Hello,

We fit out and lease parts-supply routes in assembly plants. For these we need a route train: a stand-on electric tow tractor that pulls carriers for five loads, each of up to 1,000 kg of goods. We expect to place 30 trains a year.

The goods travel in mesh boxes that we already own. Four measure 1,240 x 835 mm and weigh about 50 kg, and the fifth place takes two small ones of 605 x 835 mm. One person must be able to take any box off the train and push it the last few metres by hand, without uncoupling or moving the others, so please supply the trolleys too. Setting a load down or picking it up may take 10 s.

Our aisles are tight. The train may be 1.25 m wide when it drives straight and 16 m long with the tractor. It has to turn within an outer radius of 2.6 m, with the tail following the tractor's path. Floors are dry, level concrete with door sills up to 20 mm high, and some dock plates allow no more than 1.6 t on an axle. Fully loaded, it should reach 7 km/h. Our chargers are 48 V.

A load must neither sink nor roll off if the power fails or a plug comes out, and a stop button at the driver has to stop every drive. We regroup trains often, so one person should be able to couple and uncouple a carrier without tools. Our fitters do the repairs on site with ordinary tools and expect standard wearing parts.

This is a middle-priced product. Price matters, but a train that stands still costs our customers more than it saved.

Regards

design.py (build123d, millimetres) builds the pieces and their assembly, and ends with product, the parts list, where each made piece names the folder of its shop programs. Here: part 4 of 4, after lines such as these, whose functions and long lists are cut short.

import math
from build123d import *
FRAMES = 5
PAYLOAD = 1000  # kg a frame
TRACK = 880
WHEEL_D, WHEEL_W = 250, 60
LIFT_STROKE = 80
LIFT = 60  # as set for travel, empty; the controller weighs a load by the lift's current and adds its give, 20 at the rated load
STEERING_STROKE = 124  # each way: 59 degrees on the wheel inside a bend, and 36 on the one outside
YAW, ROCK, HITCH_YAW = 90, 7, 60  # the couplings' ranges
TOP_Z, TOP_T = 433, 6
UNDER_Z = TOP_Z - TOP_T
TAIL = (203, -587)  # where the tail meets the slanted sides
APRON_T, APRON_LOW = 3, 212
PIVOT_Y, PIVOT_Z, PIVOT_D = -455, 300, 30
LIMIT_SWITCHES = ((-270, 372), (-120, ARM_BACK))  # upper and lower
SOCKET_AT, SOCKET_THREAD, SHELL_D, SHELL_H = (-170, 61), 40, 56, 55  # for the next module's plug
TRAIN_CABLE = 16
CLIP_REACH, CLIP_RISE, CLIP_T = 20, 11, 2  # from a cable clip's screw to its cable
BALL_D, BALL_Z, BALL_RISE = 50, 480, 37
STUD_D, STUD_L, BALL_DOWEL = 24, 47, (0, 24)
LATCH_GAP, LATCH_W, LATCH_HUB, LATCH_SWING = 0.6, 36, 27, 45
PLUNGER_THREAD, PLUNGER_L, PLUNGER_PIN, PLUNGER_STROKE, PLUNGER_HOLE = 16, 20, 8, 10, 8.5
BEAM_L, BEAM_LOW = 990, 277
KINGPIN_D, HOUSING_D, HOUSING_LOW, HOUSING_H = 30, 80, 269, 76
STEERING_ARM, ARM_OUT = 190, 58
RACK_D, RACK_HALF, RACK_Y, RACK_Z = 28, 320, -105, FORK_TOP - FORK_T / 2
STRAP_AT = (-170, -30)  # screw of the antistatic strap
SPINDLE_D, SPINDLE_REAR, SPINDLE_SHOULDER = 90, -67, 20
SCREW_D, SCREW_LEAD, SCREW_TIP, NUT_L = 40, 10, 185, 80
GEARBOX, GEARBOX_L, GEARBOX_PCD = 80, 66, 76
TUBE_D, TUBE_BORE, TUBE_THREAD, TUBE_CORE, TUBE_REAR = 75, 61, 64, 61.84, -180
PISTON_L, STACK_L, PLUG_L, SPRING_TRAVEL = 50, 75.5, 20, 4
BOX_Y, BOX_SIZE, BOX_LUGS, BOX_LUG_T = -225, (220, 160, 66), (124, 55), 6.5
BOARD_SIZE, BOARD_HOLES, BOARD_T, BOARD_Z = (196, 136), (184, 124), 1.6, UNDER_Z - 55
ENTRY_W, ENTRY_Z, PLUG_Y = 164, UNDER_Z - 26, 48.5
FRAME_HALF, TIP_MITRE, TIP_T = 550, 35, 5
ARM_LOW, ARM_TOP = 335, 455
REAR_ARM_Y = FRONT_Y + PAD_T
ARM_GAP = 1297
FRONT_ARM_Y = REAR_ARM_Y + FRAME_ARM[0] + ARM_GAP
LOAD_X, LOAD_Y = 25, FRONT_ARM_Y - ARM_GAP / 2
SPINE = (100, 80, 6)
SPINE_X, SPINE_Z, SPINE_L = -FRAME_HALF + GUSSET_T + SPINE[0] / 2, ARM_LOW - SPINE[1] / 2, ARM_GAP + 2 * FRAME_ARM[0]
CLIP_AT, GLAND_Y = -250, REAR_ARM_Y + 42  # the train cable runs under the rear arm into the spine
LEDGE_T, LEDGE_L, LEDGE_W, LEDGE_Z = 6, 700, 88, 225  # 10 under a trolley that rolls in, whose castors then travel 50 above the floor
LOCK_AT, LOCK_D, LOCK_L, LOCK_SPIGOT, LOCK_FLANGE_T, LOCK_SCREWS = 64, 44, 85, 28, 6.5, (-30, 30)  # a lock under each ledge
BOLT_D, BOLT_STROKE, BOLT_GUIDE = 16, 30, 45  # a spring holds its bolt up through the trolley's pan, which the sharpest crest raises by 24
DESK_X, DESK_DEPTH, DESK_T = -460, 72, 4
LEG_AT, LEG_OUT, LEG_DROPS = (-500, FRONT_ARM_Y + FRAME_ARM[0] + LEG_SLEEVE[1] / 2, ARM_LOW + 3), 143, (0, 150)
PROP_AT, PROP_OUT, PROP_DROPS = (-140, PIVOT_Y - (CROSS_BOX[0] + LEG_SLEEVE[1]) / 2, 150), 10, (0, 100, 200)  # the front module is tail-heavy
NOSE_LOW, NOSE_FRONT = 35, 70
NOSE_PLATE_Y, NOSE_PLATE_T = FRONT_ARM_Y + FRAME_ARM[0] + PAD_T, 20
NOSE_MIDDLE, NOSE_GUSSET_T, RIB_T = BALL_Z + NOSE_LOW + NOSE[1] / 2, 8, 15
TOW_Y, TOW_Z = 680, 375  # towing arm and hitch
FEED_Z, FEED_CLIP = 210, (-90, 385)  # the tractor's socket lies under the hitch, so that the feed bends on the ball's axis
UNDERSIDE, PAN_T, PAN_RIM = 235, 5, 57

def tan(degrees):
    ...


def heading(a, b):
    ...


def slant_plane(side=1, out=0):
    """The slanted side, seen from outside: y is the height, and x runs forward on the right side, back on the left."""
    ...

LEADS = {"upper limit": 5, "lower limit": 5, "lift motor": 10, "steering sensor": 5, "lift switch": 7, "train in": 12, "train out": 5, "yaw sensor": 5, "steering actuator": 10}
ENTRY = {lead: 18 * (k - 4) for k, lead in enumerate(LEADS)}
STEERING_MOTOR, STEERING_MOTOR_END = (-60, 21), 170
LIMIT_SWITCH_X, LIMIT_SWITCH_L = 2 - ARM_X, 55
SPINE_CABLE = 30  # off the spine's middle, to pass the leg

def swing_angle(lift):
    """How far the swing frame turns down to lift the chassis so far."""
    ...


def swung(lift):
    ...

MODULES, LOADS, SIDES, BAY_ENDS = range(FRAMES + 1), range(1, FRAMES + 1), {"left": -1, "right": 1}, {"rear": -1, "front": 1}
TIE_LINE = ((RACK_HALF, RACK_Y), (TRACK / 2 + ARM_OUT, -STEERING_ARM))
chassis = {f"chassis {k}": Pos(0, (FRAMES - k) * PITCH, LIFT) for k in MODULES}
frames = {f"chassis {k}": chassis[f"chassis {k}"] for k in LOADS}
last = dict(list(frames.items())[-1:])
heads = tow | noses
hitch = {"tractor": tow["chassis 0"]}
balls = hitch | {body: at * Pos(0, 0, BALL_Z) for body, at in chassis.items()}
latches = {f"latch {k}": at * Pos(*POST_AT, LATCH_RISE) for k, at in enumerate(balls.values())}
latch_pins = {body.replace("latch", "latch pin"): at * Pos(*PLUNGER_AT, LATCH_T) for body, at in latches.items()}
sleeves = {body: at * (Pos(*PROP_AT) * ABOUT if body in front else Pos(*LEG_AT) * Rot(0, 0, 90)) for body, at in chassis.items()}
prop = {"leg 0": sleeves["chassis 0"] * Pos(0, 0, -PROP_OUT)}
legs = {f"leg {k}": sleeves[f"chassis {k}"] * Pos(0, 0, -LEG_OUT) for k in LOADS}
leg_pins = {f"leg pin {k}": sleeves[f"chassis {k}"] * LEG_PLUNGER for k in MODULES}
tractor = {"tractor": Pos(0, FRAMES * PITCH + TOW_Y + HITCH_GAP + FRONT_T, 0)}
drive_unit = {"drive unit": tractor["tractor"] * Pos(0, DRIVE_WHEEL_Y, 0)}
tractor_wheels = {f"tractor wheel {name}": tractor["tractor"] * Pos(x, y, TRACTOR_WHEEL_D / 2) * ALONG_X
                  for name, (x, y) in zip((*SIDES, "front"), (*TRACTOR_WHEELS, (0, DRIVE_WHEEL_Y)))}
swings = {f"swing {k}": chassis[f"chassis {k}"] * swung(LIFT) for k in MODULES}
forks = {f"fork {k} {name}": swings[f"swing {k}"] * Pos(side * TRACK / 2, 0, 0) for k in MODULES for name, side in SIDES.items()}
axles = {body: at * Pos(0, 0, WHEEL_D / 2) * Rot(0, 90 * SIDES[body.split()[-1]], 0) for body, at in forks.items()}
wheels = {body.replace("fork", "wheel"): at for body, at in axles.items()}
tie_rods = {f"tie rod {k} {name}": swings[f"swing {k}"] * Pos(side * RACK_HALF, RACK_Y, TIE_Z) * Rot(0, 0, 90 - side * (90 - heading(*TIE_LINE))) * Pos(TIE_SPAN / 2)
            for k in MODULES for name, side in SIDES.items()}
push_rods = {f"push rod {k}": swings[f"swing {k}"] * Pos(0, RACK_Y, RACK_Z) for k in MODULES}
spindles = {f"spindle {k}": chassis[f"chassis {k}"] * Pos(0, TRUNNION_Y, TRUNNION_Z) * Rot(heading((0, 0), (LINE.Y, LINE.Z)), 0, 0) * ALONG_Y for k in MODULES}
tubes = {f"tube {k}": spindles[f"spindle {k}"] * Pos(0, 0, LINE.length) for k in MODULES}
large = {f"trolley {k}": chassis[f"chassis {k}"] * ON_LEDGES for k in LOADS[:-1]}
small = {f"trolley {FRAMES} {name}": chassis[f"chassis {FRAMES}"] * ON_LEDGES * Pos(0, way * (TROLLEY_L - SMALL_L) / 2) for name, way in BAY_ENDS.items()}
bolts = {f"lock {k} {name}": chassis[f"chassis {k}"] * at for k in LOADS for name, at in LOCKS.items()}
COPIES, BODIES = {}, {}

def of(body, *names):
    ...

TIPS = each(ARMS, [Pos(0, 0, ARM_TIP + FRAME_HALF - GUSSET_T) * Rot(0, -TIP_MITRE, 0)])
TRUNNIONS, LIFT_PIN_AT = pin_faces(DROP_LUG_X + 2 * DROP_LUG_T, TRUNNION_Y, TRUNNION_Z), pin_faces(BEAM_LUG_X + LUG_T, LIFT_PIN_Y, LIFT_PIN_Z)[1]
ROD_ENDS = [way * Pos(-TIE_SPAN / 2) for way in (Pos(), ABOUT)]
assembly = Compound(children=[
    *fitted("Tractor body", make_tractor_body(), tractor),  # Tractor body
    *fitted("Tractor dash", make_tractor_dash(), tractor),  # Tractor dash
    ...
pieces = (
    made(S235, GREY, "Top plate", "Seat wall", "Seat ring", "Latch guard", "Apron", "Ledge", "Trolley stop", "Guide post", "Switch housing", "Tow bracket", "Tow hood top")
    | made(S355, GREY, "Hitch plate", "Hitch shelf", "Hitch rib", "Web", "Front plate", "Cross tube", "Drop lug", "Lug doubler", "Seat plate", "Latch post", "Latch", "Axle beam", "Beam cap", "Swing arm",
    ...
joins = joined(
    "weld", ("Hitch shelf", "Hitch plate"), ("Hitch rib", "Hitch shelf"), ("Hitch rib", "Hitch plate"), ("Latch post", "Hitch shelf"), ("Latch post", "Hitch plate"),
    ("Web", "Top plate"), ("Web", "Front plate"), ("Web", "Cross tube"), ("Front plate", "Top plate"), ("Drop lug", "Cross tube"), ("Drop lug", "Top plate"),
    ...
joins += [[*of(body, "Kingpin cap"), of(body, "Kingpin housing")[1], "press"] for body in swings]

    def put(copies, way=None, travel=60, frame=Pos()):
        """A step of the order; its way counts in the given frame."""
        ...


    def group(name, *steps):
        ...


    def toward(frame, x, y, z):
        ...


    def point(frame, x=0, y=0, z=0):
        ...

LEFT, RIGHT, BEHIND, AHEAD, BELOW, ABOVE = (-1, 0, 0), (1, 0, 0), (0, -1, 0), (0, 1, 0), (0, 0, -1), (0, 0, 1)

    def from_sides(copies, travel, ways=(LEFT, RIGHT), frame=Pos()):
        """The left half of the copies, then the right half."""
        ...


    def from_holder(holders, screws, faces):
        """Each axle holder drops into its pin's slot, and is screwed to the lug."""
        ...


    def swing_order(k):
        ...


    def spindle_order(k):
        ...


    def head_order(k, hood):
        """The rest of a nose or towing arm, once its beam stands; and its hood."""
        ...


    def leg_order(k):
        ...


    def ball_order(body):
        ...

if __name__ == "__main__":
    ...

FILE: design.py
    def frame_order(k):
        body = f"chassis {k}"
        own = lambda *names: of(body, *names)
        (head, hood), tip_screws = head_order(k, "Hood"), own("Tip screw")
        prong = [put(own("Prong heel"), BELOW, 10), put(own("Prong"), BELOW, 10)] if body in last else []
        locks = [put([lock, *of(f"lock {k} {end}", "Lock bolt")], BELOW, 45) for lock, end in zip(own("Trolley lock"), BAY_ENDS)]
        return [
            hood, group(f"nose {k}", put(own("Nose plate")), put(own("Nose beam"), AHEAD, 10), put(own("Nose gusset"), BELOW, 10), put(own("Nose rib"), BELOW, 70), *head,
                        put(own("Cable gland")[:1], BEHIND, 15)),
            group(f"frame {k}", put(own("Spine")), put(own("Frame arm"), ABOVE, 10), put(own("Knee"), ABOVE, 130), put(own("Corner gusset"), LEFT, 10),
                  put(own("Trolley stop"), RIGHT, 10), put(own("Tip plate"), RIGHT, 70), *from_sides(own("Ledge"), 10, (AHEAD, BEHIND)), put(own("Corner plate"), ABOVE, 10),
                  put(own("Rear pad"), BEHIND, 10), put(own("Front pad"), AHEAD, 10), put(own("Guide post", "Switch housing"), ABOVE, 10), put(own("Leg sleeve"), AHEAD, 10),
                  *prong, *locks, put(own("Lock screw"), BELOW, 15), *[put(pair, ABOVE, 12, tip) for pair, tip in zip((tip_screws[:2], tip_screws[2:]), TIPS)],
                  put(own("Pad strip"), ABOVE, 10), put(own("Strip bolt", "Eye bolt"), ABOVE, 25), put(own("Lift switch"), RIGHT, 45), put(own("Switch nut"), LEFT, 35),
                  put(own("Housing lid"), BEHIND, 10), put(own("Lid screw"), BEHIND, 15), *from_sides(own("Blank plug", "Spine plug"), 20, (BEHIND, AHEAD)),
                  put(own("Cable gland")[1:], RIGHT, 15), put(own("Cable clip"), BELOW, 10), put(own("Clip screw"), BELOW, 15),
                  *leg_order(k), put(of(f"leg {k}", "Support castor", "Support wheel"), BELOW, 25),
                  put([f"@nose {k}"], AHEAD, 20), put(own("Nose washer"), AHEAD, 10), put(own("Nose bolt"), AHEAD, 45),
                  put(own("Cable cover"), ABOVE, 60), put(own("Cover screw"), BEHIND, 15))]

    def tow_order():
        own = lambda *names: of("chassis 0", *names)
        head, hood = head_order(0, "Tow hood")
        return [hood, group("frame 0", put(own("Rear pad")), put(own("Tow beam"), AHEAD, 10), put(own("Tow bracket"), BELOW, 10), *head,
                            put(own("Cable clip"), BELOW, 10), put(own("Clip screw"), BELOW, 15))]

    def module_order(k):
        body = f"chassis {k}"
        own = lambda *names: of(body, *names)
        slants = [tuple(slant_plane(side).z_dir) for side in (-1, 1)]
        hood_screws, (ball, seated) = own("Hood screw"), ball_order(body)
        prop_sleeve, tail_prop = ([], []) if k else ([put(own("Prop sleeve"), BEHIND, 10)], leg_order(k))
        return [
            ball, *swing_order(k), spindle_order(k), *(frame_order(k) if k else tow_order()),
            group(f"box {k}", put(own("Control box")), put(own("Cable entry"), AHEAD, 15), put(own("Control board"), ABOVE, 60), put(own("Board screw"), ABOVE, 65),
                  put(own("Box lid"), ABOVE, 10)),
            group(f"module {k}", put(own("Top plate")), put(own("Web"), BELOW, 10), put(own("Front plate"), AHEAD, 10), put(own("Cross tube"), BELOW, 100),
                  put(own("Drop lug"), BELOW, 170), *from_sides(own("Lug doubler"), 10), put(own("Seat plate"), ABOVE, 80), put(own("Latch post"), ABOVE, 70), put(own("Seat wall", "Seat ring"), ABOVE, 90),
                  *prop_sleeve, *seated, put(own("Deck screw"), ABOVE, 15), put(own("Limit switch"), RIGHT, 20),
                  put([f"@box {k}"], BELOW, 80), put(own("Box screw"), BELOW, 70), put([f"@frame {k}"], AHEAD, 20), put(own("Flange bolt"), BEHIND, 35), *tail_prop,
                  put(own("Latch guard"), RIGHT, 10), put(own("Guard screw"), RIGHT, 12), put(own("Train socket"), ABOVE, 50), put(own("Terminal shell"), BELOW, 20),
                  put([f"@swing {k}"], BELOW, 120), put(own("Pivot shim"), BELOW, 75), put(own("Pivot shaft"), RIGHT, 545), put(own("Shaft bolt"), BELOW, 105),
                  put(own("Shaft nut"), ABOVE, 25), *from_sides(own("Shaft cap"), 10), *from_sides(own("Cap screw"), 30),
                  put([f"@spindle {k}"], BELOW, 130), *from_sides(own("Trunnion pin"), 75), *from_holder(own("Trunnion holder"), own("Holder screw"), TRUNNIONS),
                  put(of(f"swing {k}", "Lift pin"), RIGHT, 120), *from_holder(of(f"swing {k}", "Lift pin holder"), of(f"swing {k}", "Keeper screw"), [swung(LIFT) * LIFT_PIN_AT]),
                  put(own("Tread plate"), ABOVE, 80), put(own("Tread screw"), ABOVE, 15),
                  put(own("Apron"), BEHIND, 150), *from_sides(own("Apron screw"), 15, slants),
                  put(own("Left cowl", "Right cowl"), ABOVE, 140), put(own("Cowl screw"), ABOVE, 15), *from_sides(own("Skirt screw"), 15, slants),
                  put([f"@hood {k}"], ABOVE, 100), put(hood_screws[::2], LEFT, 15), put(hood_screws[1::2], RIGHT, 15))]

    def latch_order(k, body):
        return [put(of(body, "Latch shim"), ABOVE, 10), {"put": of(f"latch {k}", "Latch"), "path": [[0, 0, 20], [150, 0, 0]]}, put(of(body, "Latch bolt", "Stop dowel"), ABOVE, 45),
                put(of(f"latch {k}", "Latch plunger") + of(f"latch pin {k}", "Latch knob"), ABOVE, 35)]

    def trolley_order(body):
        size, rail, bolt = ("Small", "Short rail", "Long castor bolt") if body in small else ("Large", "Long rail", "Short castor bolt")
        ends, bars, box = of(body, f"{size} trolley pan"), of(body, rail), of(body, f"{size} mesh box")
        extras = [put(of(body, "Trolley sleeve"), RIGHT, 10), put(of(body, "Castor post"), BELOW, 10)] if body in small else []
        joins.extend([[bar, end, "weld"] for bar in bars for end in ends] + [[*box, bar, "rests"] for bar in bars] + [[sleeve, bars[1], "weld"] for sleeve in of(body, "Trolley sleeve")])
        return [group(body, put(ends[:1]), put(bars, AHEAD, 200), put(ends[1:], AHEAD, 200), *extras,
                      *[put(castor, BELOW, 10) for castor in zip(of(body, f"{size} castor"), of(body, f"{size} castor wheel"))], put(of(body, bolt), ABOVE, 105), put(box, ABOVE, 80)),
                {"put": [f"@{body}"], "path": [[0, 0, BOLT_STROKE + 5], [1000, 0, 0]]}]

    for body in frames:
        arms = of(body, "Frame arm")
        joins += [[copy, arm, "weld"] for copy, arm in zip(of(body, "Guide post", "Front pad", "Leg sleeve"), (arms[0], *arms[1:] * 4))]

    hitch_of = lambda *names: of("tractor", *names)
    hitch_ball, hitch_seated = ball_order("tractor")
    order = [
        put(hitch_of("Tractor body", "Tractor dash", "Tractor lamp", "Console", "Tractor socket") + [copy for body in drive_unit | tractor_wheels for copy in BODIES[body]]),
        hitch_ball, group("hitch", put(hitch_of("Hitch plate")), put(hitch_of("Hitch shelf"), BEHIND, 10), put(hitch_of("Hitch rib"), BEHIND, 160), put(hitch_of("Latch post"), ABOVE, 40), *hitch_seated),
        put(["@hitch"], BEHIND, 20), put(hitch_of("Hitch bolt"), BEHIND, 35)]
    for k, ahead in zip(MODULES, balls):
        order += [*module_order(k), put([f"@module {k}"], ABOVE, 60), *latch_order(k, ahead)]
    order += [*latch_order(FRAMES + 1, f"chassis {FRAMES}"), put([copy for body in chassis for copy in of(body, "Train plug", "End plug")], ABOVE, 20)]
    order += [step for body in large | small for step in trolley_order(body)]

    def joint(name, kind, on, moves, frame, axis, *limits, **more):
        return {"name": name, "type": kind, "on": on, "moves": moves, "at": point(frame), "axis": toward(frame, *axis), **({"range": list(limits)} if limits else {}), **more}

    DOWN_BY, UP_BY = swing_angle(LIFT), swing_angle(LIFT_STROKE) - swing_angle(LIFT)
    joints = [joint("tractor steering", "hinge", "tractor", "drive unit", drive_unit["drive unit"] * Pos(0, 0, 365), ABOVE, -90, 90),
              *[joint(body, "hinge", "drive unit" if body.endswith("front") else "tractor", body, at, ABOVE) for body, at in tractor_wheels.items()]]
    loops, couples, springs, stops = [], [], [], []
    drives = [{"joint": "tractor steering", "by": [*hitch_of("Tractor body"), "Tractor drive unit-1"], "rated": 150, "peak": 300, "speed": 90},
              {"joint": "tractor wheel front", "by": ["Tractor drive unit-1", "Tractor wheel-3"], "rated": 180, "peak": 400, "speed": 1270, "brake": True}]
    for k, ahead in zip(MODULES, balls):
        body, swing, spindle, screw, tube, piston = (f"{name} {k}" for name in ("chassis", "swing", "spindle", "screw", "tube", "piston"))
        rod, yaw = f"push rod {k}", YAW if k else HITCH_YAW
        joints += [
            # Pitch and roll are for ramps and humps.
            joint(f"coupling {k}", "ball", ahead, body, balls[ahead], ABOVE) | {"range": {"tilt": [-ROCK, ROCK], "lean": [-ROCK, ROCK], "turn": [-yaw, yaw]}},
            joint(f"lift {k}", "hinge", body, swing, chassis[body] * Pos(0, PIVOT_Y, PIVOT_Z), LEFT, -DOWN_BY, UP_BY, after={f"suspension {k}": 0}),
            joint(f"trunnion {k}", "hinge", body, spindle, spindles[spindle], RIGHT),
            joint(f"ball screw {k}", "hinge", spindle, screw, spindles[spindle], ABOVE),
            joint(f"stroke {k}", "slide", spindle, tube, tubes[tube] * Pos(0, 0, TUBE_REAR), ABOVE),
            joint(f"suspension {k}", "slide", tube, piston, tubes[tube], ABOVE, 0, SPRING_TRAVEL, after={f"stroke {k}": 0}),
            joint(f"steering {k}", "slide", swing, rod, push_rods[rod], RIGHT, -STEERING_STROKE, STEERING_STROKE, after={f"lift {k}": 0, f"suspension {k}": 0})]
        loops += [{"between": [piston, swing], "at": point(tubes[tube]), "axis": RIGHT}]
        for side, way in SIDES.items():
            fork, tie, wheel = (f"{name} {k} {side}" for name in ("fork", "tie rod", "wheel"))
            joints += [joint(f"{side} kingpin {k}", "hinge", swing, fork, forks[fork] * Pos(0, 0, BEAM_LOW), ABOVE),
                       joint(f"rod end {k} {side}", "ball", fork, tie, tie_rods[tie] * ROD_ENDS[1], ABOVE),
                       joint(wheel, "hinge", fork, wheel, axles[fork], (0, 0, way))]
            loops += [{"between": [tie, rod], "type": "ball", "at": point(tie_rods[tie] * ROD_ENDS[0]), "axis": toward(swings[swing], *ABOVE)}]
        couples += [{"follows": f"ball screw {k}", "drive": f"stroke {k}", "ratio": -360 / SCREW_LEAD, "between": of(screw, "Ball screw") + of(tube, "Ball nut"), "unit": True}]
        springs += [{"copy": of(tube, "Disc spring stack")[0], "from": [piston, point(tubes[tube], z=PISTON_L / 2)], "to": [tube, point(tubes[tube], z=PISTON_L / 2 + STACK_L)]}]
        stops += [{"joint": f"suspension {k}", "at": at, "between": of(swing, "Lift pin") + of(tube, "Pull tube")} for at in (0, SPRING_TRAVEL)]
        stops += [{"joint": f"steering {k}", "at": way * STEERING_STROKE, "between": of(rod, "Steering push rod") + of(swing, "Steering actuator")} for way in (-1, 1)]
        # At their shortest levers: the screw pulls 56 kN at 101 mm, and the steering rod's 3 kN give 315 N m at 106 mm.
        drives += [{"joint": f"lift {k}", "by": of(spindle, "Lift motor") + of(screw, "Gearbox output"), "rated": 5600, "peak": 8400, "speed": 1.3, "brake": True},
                   {"joint": f"steering {k}", "by": of(swing, "Steering actuator") + of(rod, "Steering push rod"), "rated": 3000, "peak": 4500, "speed": 86, "brake": True}]

    def pinned(name, kind, on, at, axis, travel, pin, pin_at, carrier, holds_by, stop):
        """A latch or leg that moves only while its plunger's knob is pulled."""
        joints.extend([joint(name, kind, on, name, at, axis, 0, travel, after={pin: PLUNGER_STROKE}, holds_by=holds_by),
                       joint(pin, "slide", carrier, pin, pin_at, ABOVE, 0, PLUNGER_STROKE)])
        stops.extend({"joint": name, "at": end, "between": stop} for end in (0, travel))

    for body, (latch, at), (pin, pin_at) in zip(balls, latches.items(), latch_pins.items()):
        pinned(latch, "hinge", body, at, BELOW, LATCH_SWING, pin, pin_at, latch, of(pin, "Latch knob") + of(body, "Latch post"), of(latch, "Latch") + of(body, "Stop dowel"))
    for body, leg, (pin, pin_at) in zip(chassis, prop | legs, leg_pins.items()):
        shaft, drops = of(leg, "Support leg", "Tail prop"), PROP_DROPS if leg in prop else LEG_DROPS
        pinned(leg, "slide", body, sleeves[body], BELOW, drops[-1], pin, pin_at, body, of(pin, "Leg knob") + shaft, shaft + of(body, "Leg screw"))

    # A trolley stays on the floor while its frame sinks the last bit, and then rolls out to the side; its castors swivel and roll, but are drawn fixed
    PICK_UP = UNDERSIDE - LEDGE_Z
    for body, at in (large | small).items():
        frame, end = f"chassis {body.split()[1]}", -body.endswith("front")
        joints += [joint(body, "slide", frame, body, at * Pos(0, 0, UNDERSIDE), ABOVE, 0, PICK_UP, loose=True, holds_by="load")]
        stops += [{"joint": body, "at": 0, "between": [of(body, "Small trolley pan" if body in small else "Large trolley pan")[end], of(frame, "Ledge")[end]]}]

    # The bolts are drawn down only while their frame is set down; with no current they lock.
    for (bolt, at), (frame, lock) in zip(bolts.items(), COPIES["Trolley lock"]):
        joints += [joint(bolt, "slide", frame, bolt, at, BELOW, 0, BOLT_STROKE)]
        drives += [{"joint": bolt, "by": [lock, *of(bolt, "Lock bolt")], "rated": 8, "peak": 15, "speed": 150}]

    def on(stations, body, *points):
        return [(body, (stations[body] * Pos(*p)).position) for p in points]

    def cable(d, *corners):
        """A cable from its first to its last point, bent at four diameters' radius round the corners between, or at 50 if it is thick."""
        legs = [b - a for (_, a), (_, b) in zip(corners, corners[1:])]
        through = [(*corners[0], legs[0])]
        for k, (into, (body, corner), out) in enumerate(zip(legs, corners[1:], legs[1:])):
            reach = min(min(4 * d, 50) * tan(into.get_angle(out) / 2), into.length * (0.5 if k else 0.95), out.length * (0.5 if k + 3 < len(corners) else 0.95))
            ends = [(body, corner - into.normalized() * reach, into), (body, corner + out.normalized() * reach, out)]
            through += ends[(ends[0][1] - through[-1][1]).length < 1:]
        return {"d": d, "finish": "black rubber",
                "through": [[body, [round(v, 1) for v in at], [round(v, 3) for v in way.normalized()]] for body, at, way in (*through, (*corners[-1], legs[-1]))]}

    def from_plug(body, lead, y, x, *onward):
        """From a lead's plug through the cable entry, forward to y and across to x, under the deck."""
        plug = BOX_Y + PLUG_Y
        return on(chassis, body, (ENTRY[lead], plug - 6, BOARD_Z + 17), (ENTRY[lead], plug + 14, ENTRY_Z), (ENTRY[lead], y, ENTRY_Z), (x, y, ENTRY_Z), *onward)

    def lock_leads(body):
        """From the trolley locks, under the arms and the spine and through the lid's slot, to the terminals of the lift switch."""
        low, arm, under, behind, level = LEDGE_Z - 60, ARM_LOW - 3, ARM_LOW - SPINE[1] - 4, REAR_ARM_Y - 6, ARM_TOP + 28
        rear, ahead = (LOAD_Y + way * (ARM_GAP / 2 - LOCK_AT + LOCK_D / 2) for way in (-1, 1))

        def to_arm(y, along):
            return [(LOAD_X, y, low), (LOAD_X, along, low), (LOAD_X, along, arm)]

        def to_switch(slot, z, terminal, side):
            x, y = DESK_X + slot, REAR_ARM_Y + 42 + side
            return [(x, behind, z), (x, behind, level), (x, y, level), (terminal, y, level), (terminal, y, ARM_TOP + 51)]

        leads = [[*to_arm(rear, REAR_ARM_Y + 60), (DESK_X + 52, REAR_ARM_Y + 60, arm), *to_switch(52, arm, -282, -4)],
                 [*to_arm(ahead, FRONT_ARM_Y + 25), (-425, FRONT_ARM_Y + 25, arm), (-425, FRONT_ARM_Y + 25, under), (-449, FRONT_ARM_Y - 25, under), (-449, 200, under),
                  *to_switch(40, under, -292, 4)]]
        return [cable(5, *on(chassis, body, *lead)) for lead in leads]

    def module_cables(k):
        body, ahead, swing, (socket_x, socket_y) = f"chassis {k}", f"chassis {k - 1}", f"swing {k}", SOCKET_AT
        (upper, upper_z), (lower, lower_z), inner = *LIMIT_SWITCHES, LIMIT_SWITCH_X + LIMIT_SWITCH_L
        spine_x, beam_z, desk_y, tail = SPINE_X + SPINE_CABLE, NOSE_MIDDLE - BALL_Z, REAR_ARM_Y + 42, TAIL[1] + 6
        clipped, feed_x, feed_z = ARM_LOW - CLIP_RISE, FEED_CLIP[0] + CLIP_REACH, TOW_Z + NOSE_LOW - 6 - CLIP_RISE
        motor, cap, probe = SPINDLE_REAR - GEARBOX_L / 2, HOUSING_LOW + HOUSING_H + 25, -BALL_RISE - STUD_L - 4
        steer_y, steer_z = RACK_Y + STEERING_MOTOR[0], RACK_Z + STEERING_MOTOR[1]
        to_shell = lambda lead, y, x: cable(LEADS[lead], *from_plug(body, lead, y, socket_x + x, (socket_x + x, socket_y - math.sqrt((SHELL_D / 2) ** 2 - x**2), ENTRY_Z)))
        supply = on(chassis, body, (socket_x, socket_y + 14, UNDER_Z - SHELL_H), (socket_x, socket_y + 14, clipped - 12))
        cables = [
            cable(5, *from_plug(body, "upper limit", -112, -135, (-150, upper + 60, ENTRY_Z), (-150, upper, upper_z), (inner, upper, upper_z))),
            cable(5, *from_plug(body, "lower limit", -100, -110, (-150, lower, lower_z), (inner, lower, lower_z))),
            cable(10, *from_plug(body, "lift motor", -86, -175, (-175, -385, ENTRY_Z), (-175, -385, 320), (-190, -295, 320)), *on(spindles, f"spindle {k}", (-215, -50, 10), (-215, -13, motor + 26))),
            cable(5, *from_plug(body, "steering sensor", -74, -70, (-120, -60, 380), (-120, 75, 370)),
                  *on(swings, swing, (-120, 70, 252), (-200, 35, 254), (-300, 35, 254), (-335, 68, 254), (-335, 68, cap), (-375, 0, cap), (19 - TRACK / 2, 0, cap))),
            cable(10, *from_plug(body, "steering actuator", -95, 170, (190, -290, ENTRY_Z)),
                  *on(swings, swing, (215, -290, steer_z + 10), (215, steer_y, steer_z), (STEERING_MOTOR_END, steer_y, steer_z))),
            to_shell("train in", -49, 0), to_shell("train out", -32, 15),
            cable(5, *from_plug(body, "yaw sensor", 0, 30)[:-1], *on(balls, body, (7, 0, probe))),
            # The antistatic strap trails from the axle beam on the floor
            cable(10, *on(swings, swing, (*STRAP_AT, BEAM_LOW - 2), *[(STRAP_AT[0], y, z) for y, z in ((-40, 170), (-286, 30), (-360, -45))])),
            cable(6, *on(chassis, body, (100, tail, APRON_LOW + 20), (70, tail, 165), (140, tail, 150), (175, tail, 200), (175, tail, APRON_LOW + 20)))]
        if not k:
            return cables + [
                cable(TRAIN_CABLE, *supply, *on(chassis, body, (socket_x, 190, clipped - 12), (feed_x, 250, clipped - 12), (feed_x, 330, feed_z), (feed_x, 460, feed_z), (0, 530, FEED_Z - LIFT)),
                      *on(tractor, "tractor", (0, -60, FEED_Z))),
                to_shell("lift switch", -63, -15), cable(5, *on(hitch, "tractor", (0, 7, probe), (0, 85, probe)), *on(tractor, "tractor", (0, -28, FEED_Z + 24)))]
        return cables + [
            cable(TRAIN_CABLE, *supply, *on(chassis, body, (socket_x, GLAND_Y, clipped), (CLIP_AT - 50, GLAND_Y, clipped), (-385, GLAND_Y, SPINE_Z), (-505, GLAND_Y, SPINE_Z),
                                            (spine_x, FRONT_ARM_Y, SPINE_Z), (spine_x, NOSE_PLATE_Y + 45, SPINE_Z), (-262, NOSE_PLATE_Y, SPINE_Z),
                                            (-262, NOSE_PLATE_Y, 510), (-180, FRONT_ARM_Y + 24, 550), (0, FRONT_ARM_Y + 24, NOSE_MIDDLE)),
                  *on(heads, body, (0, -160, beam_z), (0, -18, 94), (-115, -22, 94), (-115, -22, 230)), *on(chassis, ahead, (*SOCKET_AT, 710), (*SOCKET_AT, TOP_Z + 68))),
            cable(LEADS["lift switch"], *from_plug(body, "lift switch", -63, -212, (-212, 88, ENTRY_Z), (-212, 88, 343), (-255, 118, 343), (DESK_X + 46, 118, 343),
                                                   (DESK_X + 46, 118, ARM_TOP + 45), (DESK_X + 46, desk_y, ARM_TOP + 45), (-340, desk_y, ARM_TOP + 60), (-298, desk_y, ARM_TOP + 60))),
            *lock_leads(body)]

    def lowered(by):
        """The lifts' angles, and each coupling's pitch that keeps its wheels on the floor."""
        pose, ahead = {}, Pos()
        for k, ball in zip(MODULES, balls.values()):
            axle, tilt = chassis[f"chassis {k}"] * swung(LIFT - by) * Pos(0, 0, WHEEL_D / 2), 0
            for _ in range(8):
                moved = ahead * ball * Rot(tilt, 0, 0) * ball.inverse()
                tilt += math.degrees(((moved * axle).position.Z - WHEEL_D / 2) / (ball.position.Y - axle.position.Y))
            pose |= {f"lift {k}": round(swing_angle(LIFT - by) - DOWN_BY, 3) or HELD, f"coupling {k}.tilt": round(tilt, 3) or HELD}
            ahead = moved
        return pose

    def rod_travel(angle):
        """The steering rod's way for a small angle of the axle."""
        return round((STEERING_ARM + ARM_OUT * tan(heading(*TIE_LINE))) * math.radians(angle), 1)

    def in_bend(angle):
        """Each axle halves the angle between its frame and the next."""
        return {"tractor steering": 2 * angle} | {name: value or HELD for k in MODULES for name, value in ((f"coupling {k}.turn", -angle), (f"steering {k}", rod_travel(-angle / 2)))}

    HELD = 0.001  # at rest, and kept there
    CRABBING = {"tractor steering": 15} | {f"steering {k}": rod_travel(15) for k in MODULES}
    LEVEL = {name: HELD for k in MODULES for name in (f"suspension {k}", f"coupling {k}.lean")} | dict.fromkeys(large | small | bolts, HELD) | lowered(0) | in_bend(0)
    TOUCHING, SET_DOWN = LEVEL | lowered(LIFT - PICK_UP), LEVEL | lowered(LIFT) | dict.fromkeys(large | small, PICK_UP) | dict.fromkeys(bolts, BOLT_STROKE)
    product = {
        "name": "Compact tugger train with steered, lifting axle modules",
        "yearly": 30,
        "pieces": pieces,
        "bodies": BODIES,
        "joins": joins,
        "joints": joints,
        "loops": loops,
        "couples": couples,
        "springs": springs,
        "stops": stops,
        "drives": drives,
        "tools": [{"on": of(body, "Ledge")[0], "at": point(at, LOAD_X, LOAD_Y, LEDGE_Z), "payload_kg": PAYLOAD} for body, at in frames.items()],
        "rolls": {"along": AHEAD, "wheels": [[body, *of(body, "Tyre", "Tractor wheel")] for body in tractor_wheels | wheels]},
        # Train bus 48 V, 80 A, from the tractor's socket: train cable (2 x 10 mm2, CAN pair, stop loop) to the studs in each terminal shell, and on through the deck's socket.
        #   It passes no board. Six axles take 50 A steering, 75 A at their peak, and 54 A as all lifts start. Lifts run only at rest, and steering only when lifted.
        # Rails of each axle module, from the shell by J1 (2 x 2.5 mm2; J2 takes CAN and the stop loop back to the shell):
        #   VM 48 V, 15 A: fuse F1, and the DC relays K1 and K2 in series, which break 20 A at 60 V; their coils hang on the stop loop, so the console's stop button
        #     cuts the drives without the controller. This reads the point between them, and won't close the loop if one has welded.
        #   Brakes 48 V, 0.4 A: from that point, through a pole each of relay K4, whose coil hangs on the stop loop too. The stop button thus opens each brake's own lead,
        #     and what a sinking load feeds back into VM can't keep a brake released.
        #   12 V, 0.5 A (F2, U1): gate drivers, sensors, encoders and relay K3, which opens the stop loop on a fault;  3.3 V, 0.5 A (U2): controller, CAN
        # The stop loop goes out on core A, through the end plug, and back on core B to the tractor, which stops and drops core A if it is broken.
        # Lift motor, 5.6 A and 8.5 A peak, with brake (0.2 A) and encoder: bridge Q2 to Q5 and Q6, J3, cable of 10 (1.5 mm2)
        # Steering actuator, 7.8 A and 12 A peak, with brake (0.2 A) and encoder: bridge Q7 to Q10 and Q11, J4, cable of 10 (1.5 mm2)
        # Limit switches J5 and J6, steering sensor J7, the ball's yaw sensor J9: cables of 5; lift switch J8: cable of 7. The angles' zeros are taught once on a straight.
        #   J7, J8 and J9 are analogue inputs; on the front module J8 takes the hitch ball's yaw sensor, which comes over the train cable.
        # Trolley locks, 1.3 A together, from VM: fuse F3 and Q12, J8, on through the lift switch's terminals by leads of 5. Their two volt-free contacts lie in series
        #   between 12 V and J8's input, which draws 6 mA: a bolt that a misplaced trolley holds down stops the lift and blocks travel.
        # The tractor's own motors, console and stop button are wired inside it. The box lid's seal and screws and the ties along the cables are not drawn
        "cables": [one for k in MODULES for one in module_cables(k)],
        "order": order,
        "show": [{"move": TOUCHING, "seconds": 1}, {"move": SET_DOWN, "seconds": 0.3}, {"move": TOUCHING, "seconds": 0.3}, {"move": LEVEL, "seconds": 1},
                 {"move": LEVEL | CRABBING, "seconds": 0.9}, {"move": LEVEL | in_bend(8) | {"roll": 1500}, "seconds": 1.7}, {"move": LEVEL | {"roll": 3000}, "seconds": 1.5}],
        "spec": {"grams": 1000 * (210 + FRAMES * (310 + 34 + 50) + 1000), "size": [2 * FRAME_HALF, None, None], "volts": 48},
        "carries": [{"on": of(body, "Ledge", "Prong"), "newtons": 9.81 * PAYLOAD} for body in frames],
    }
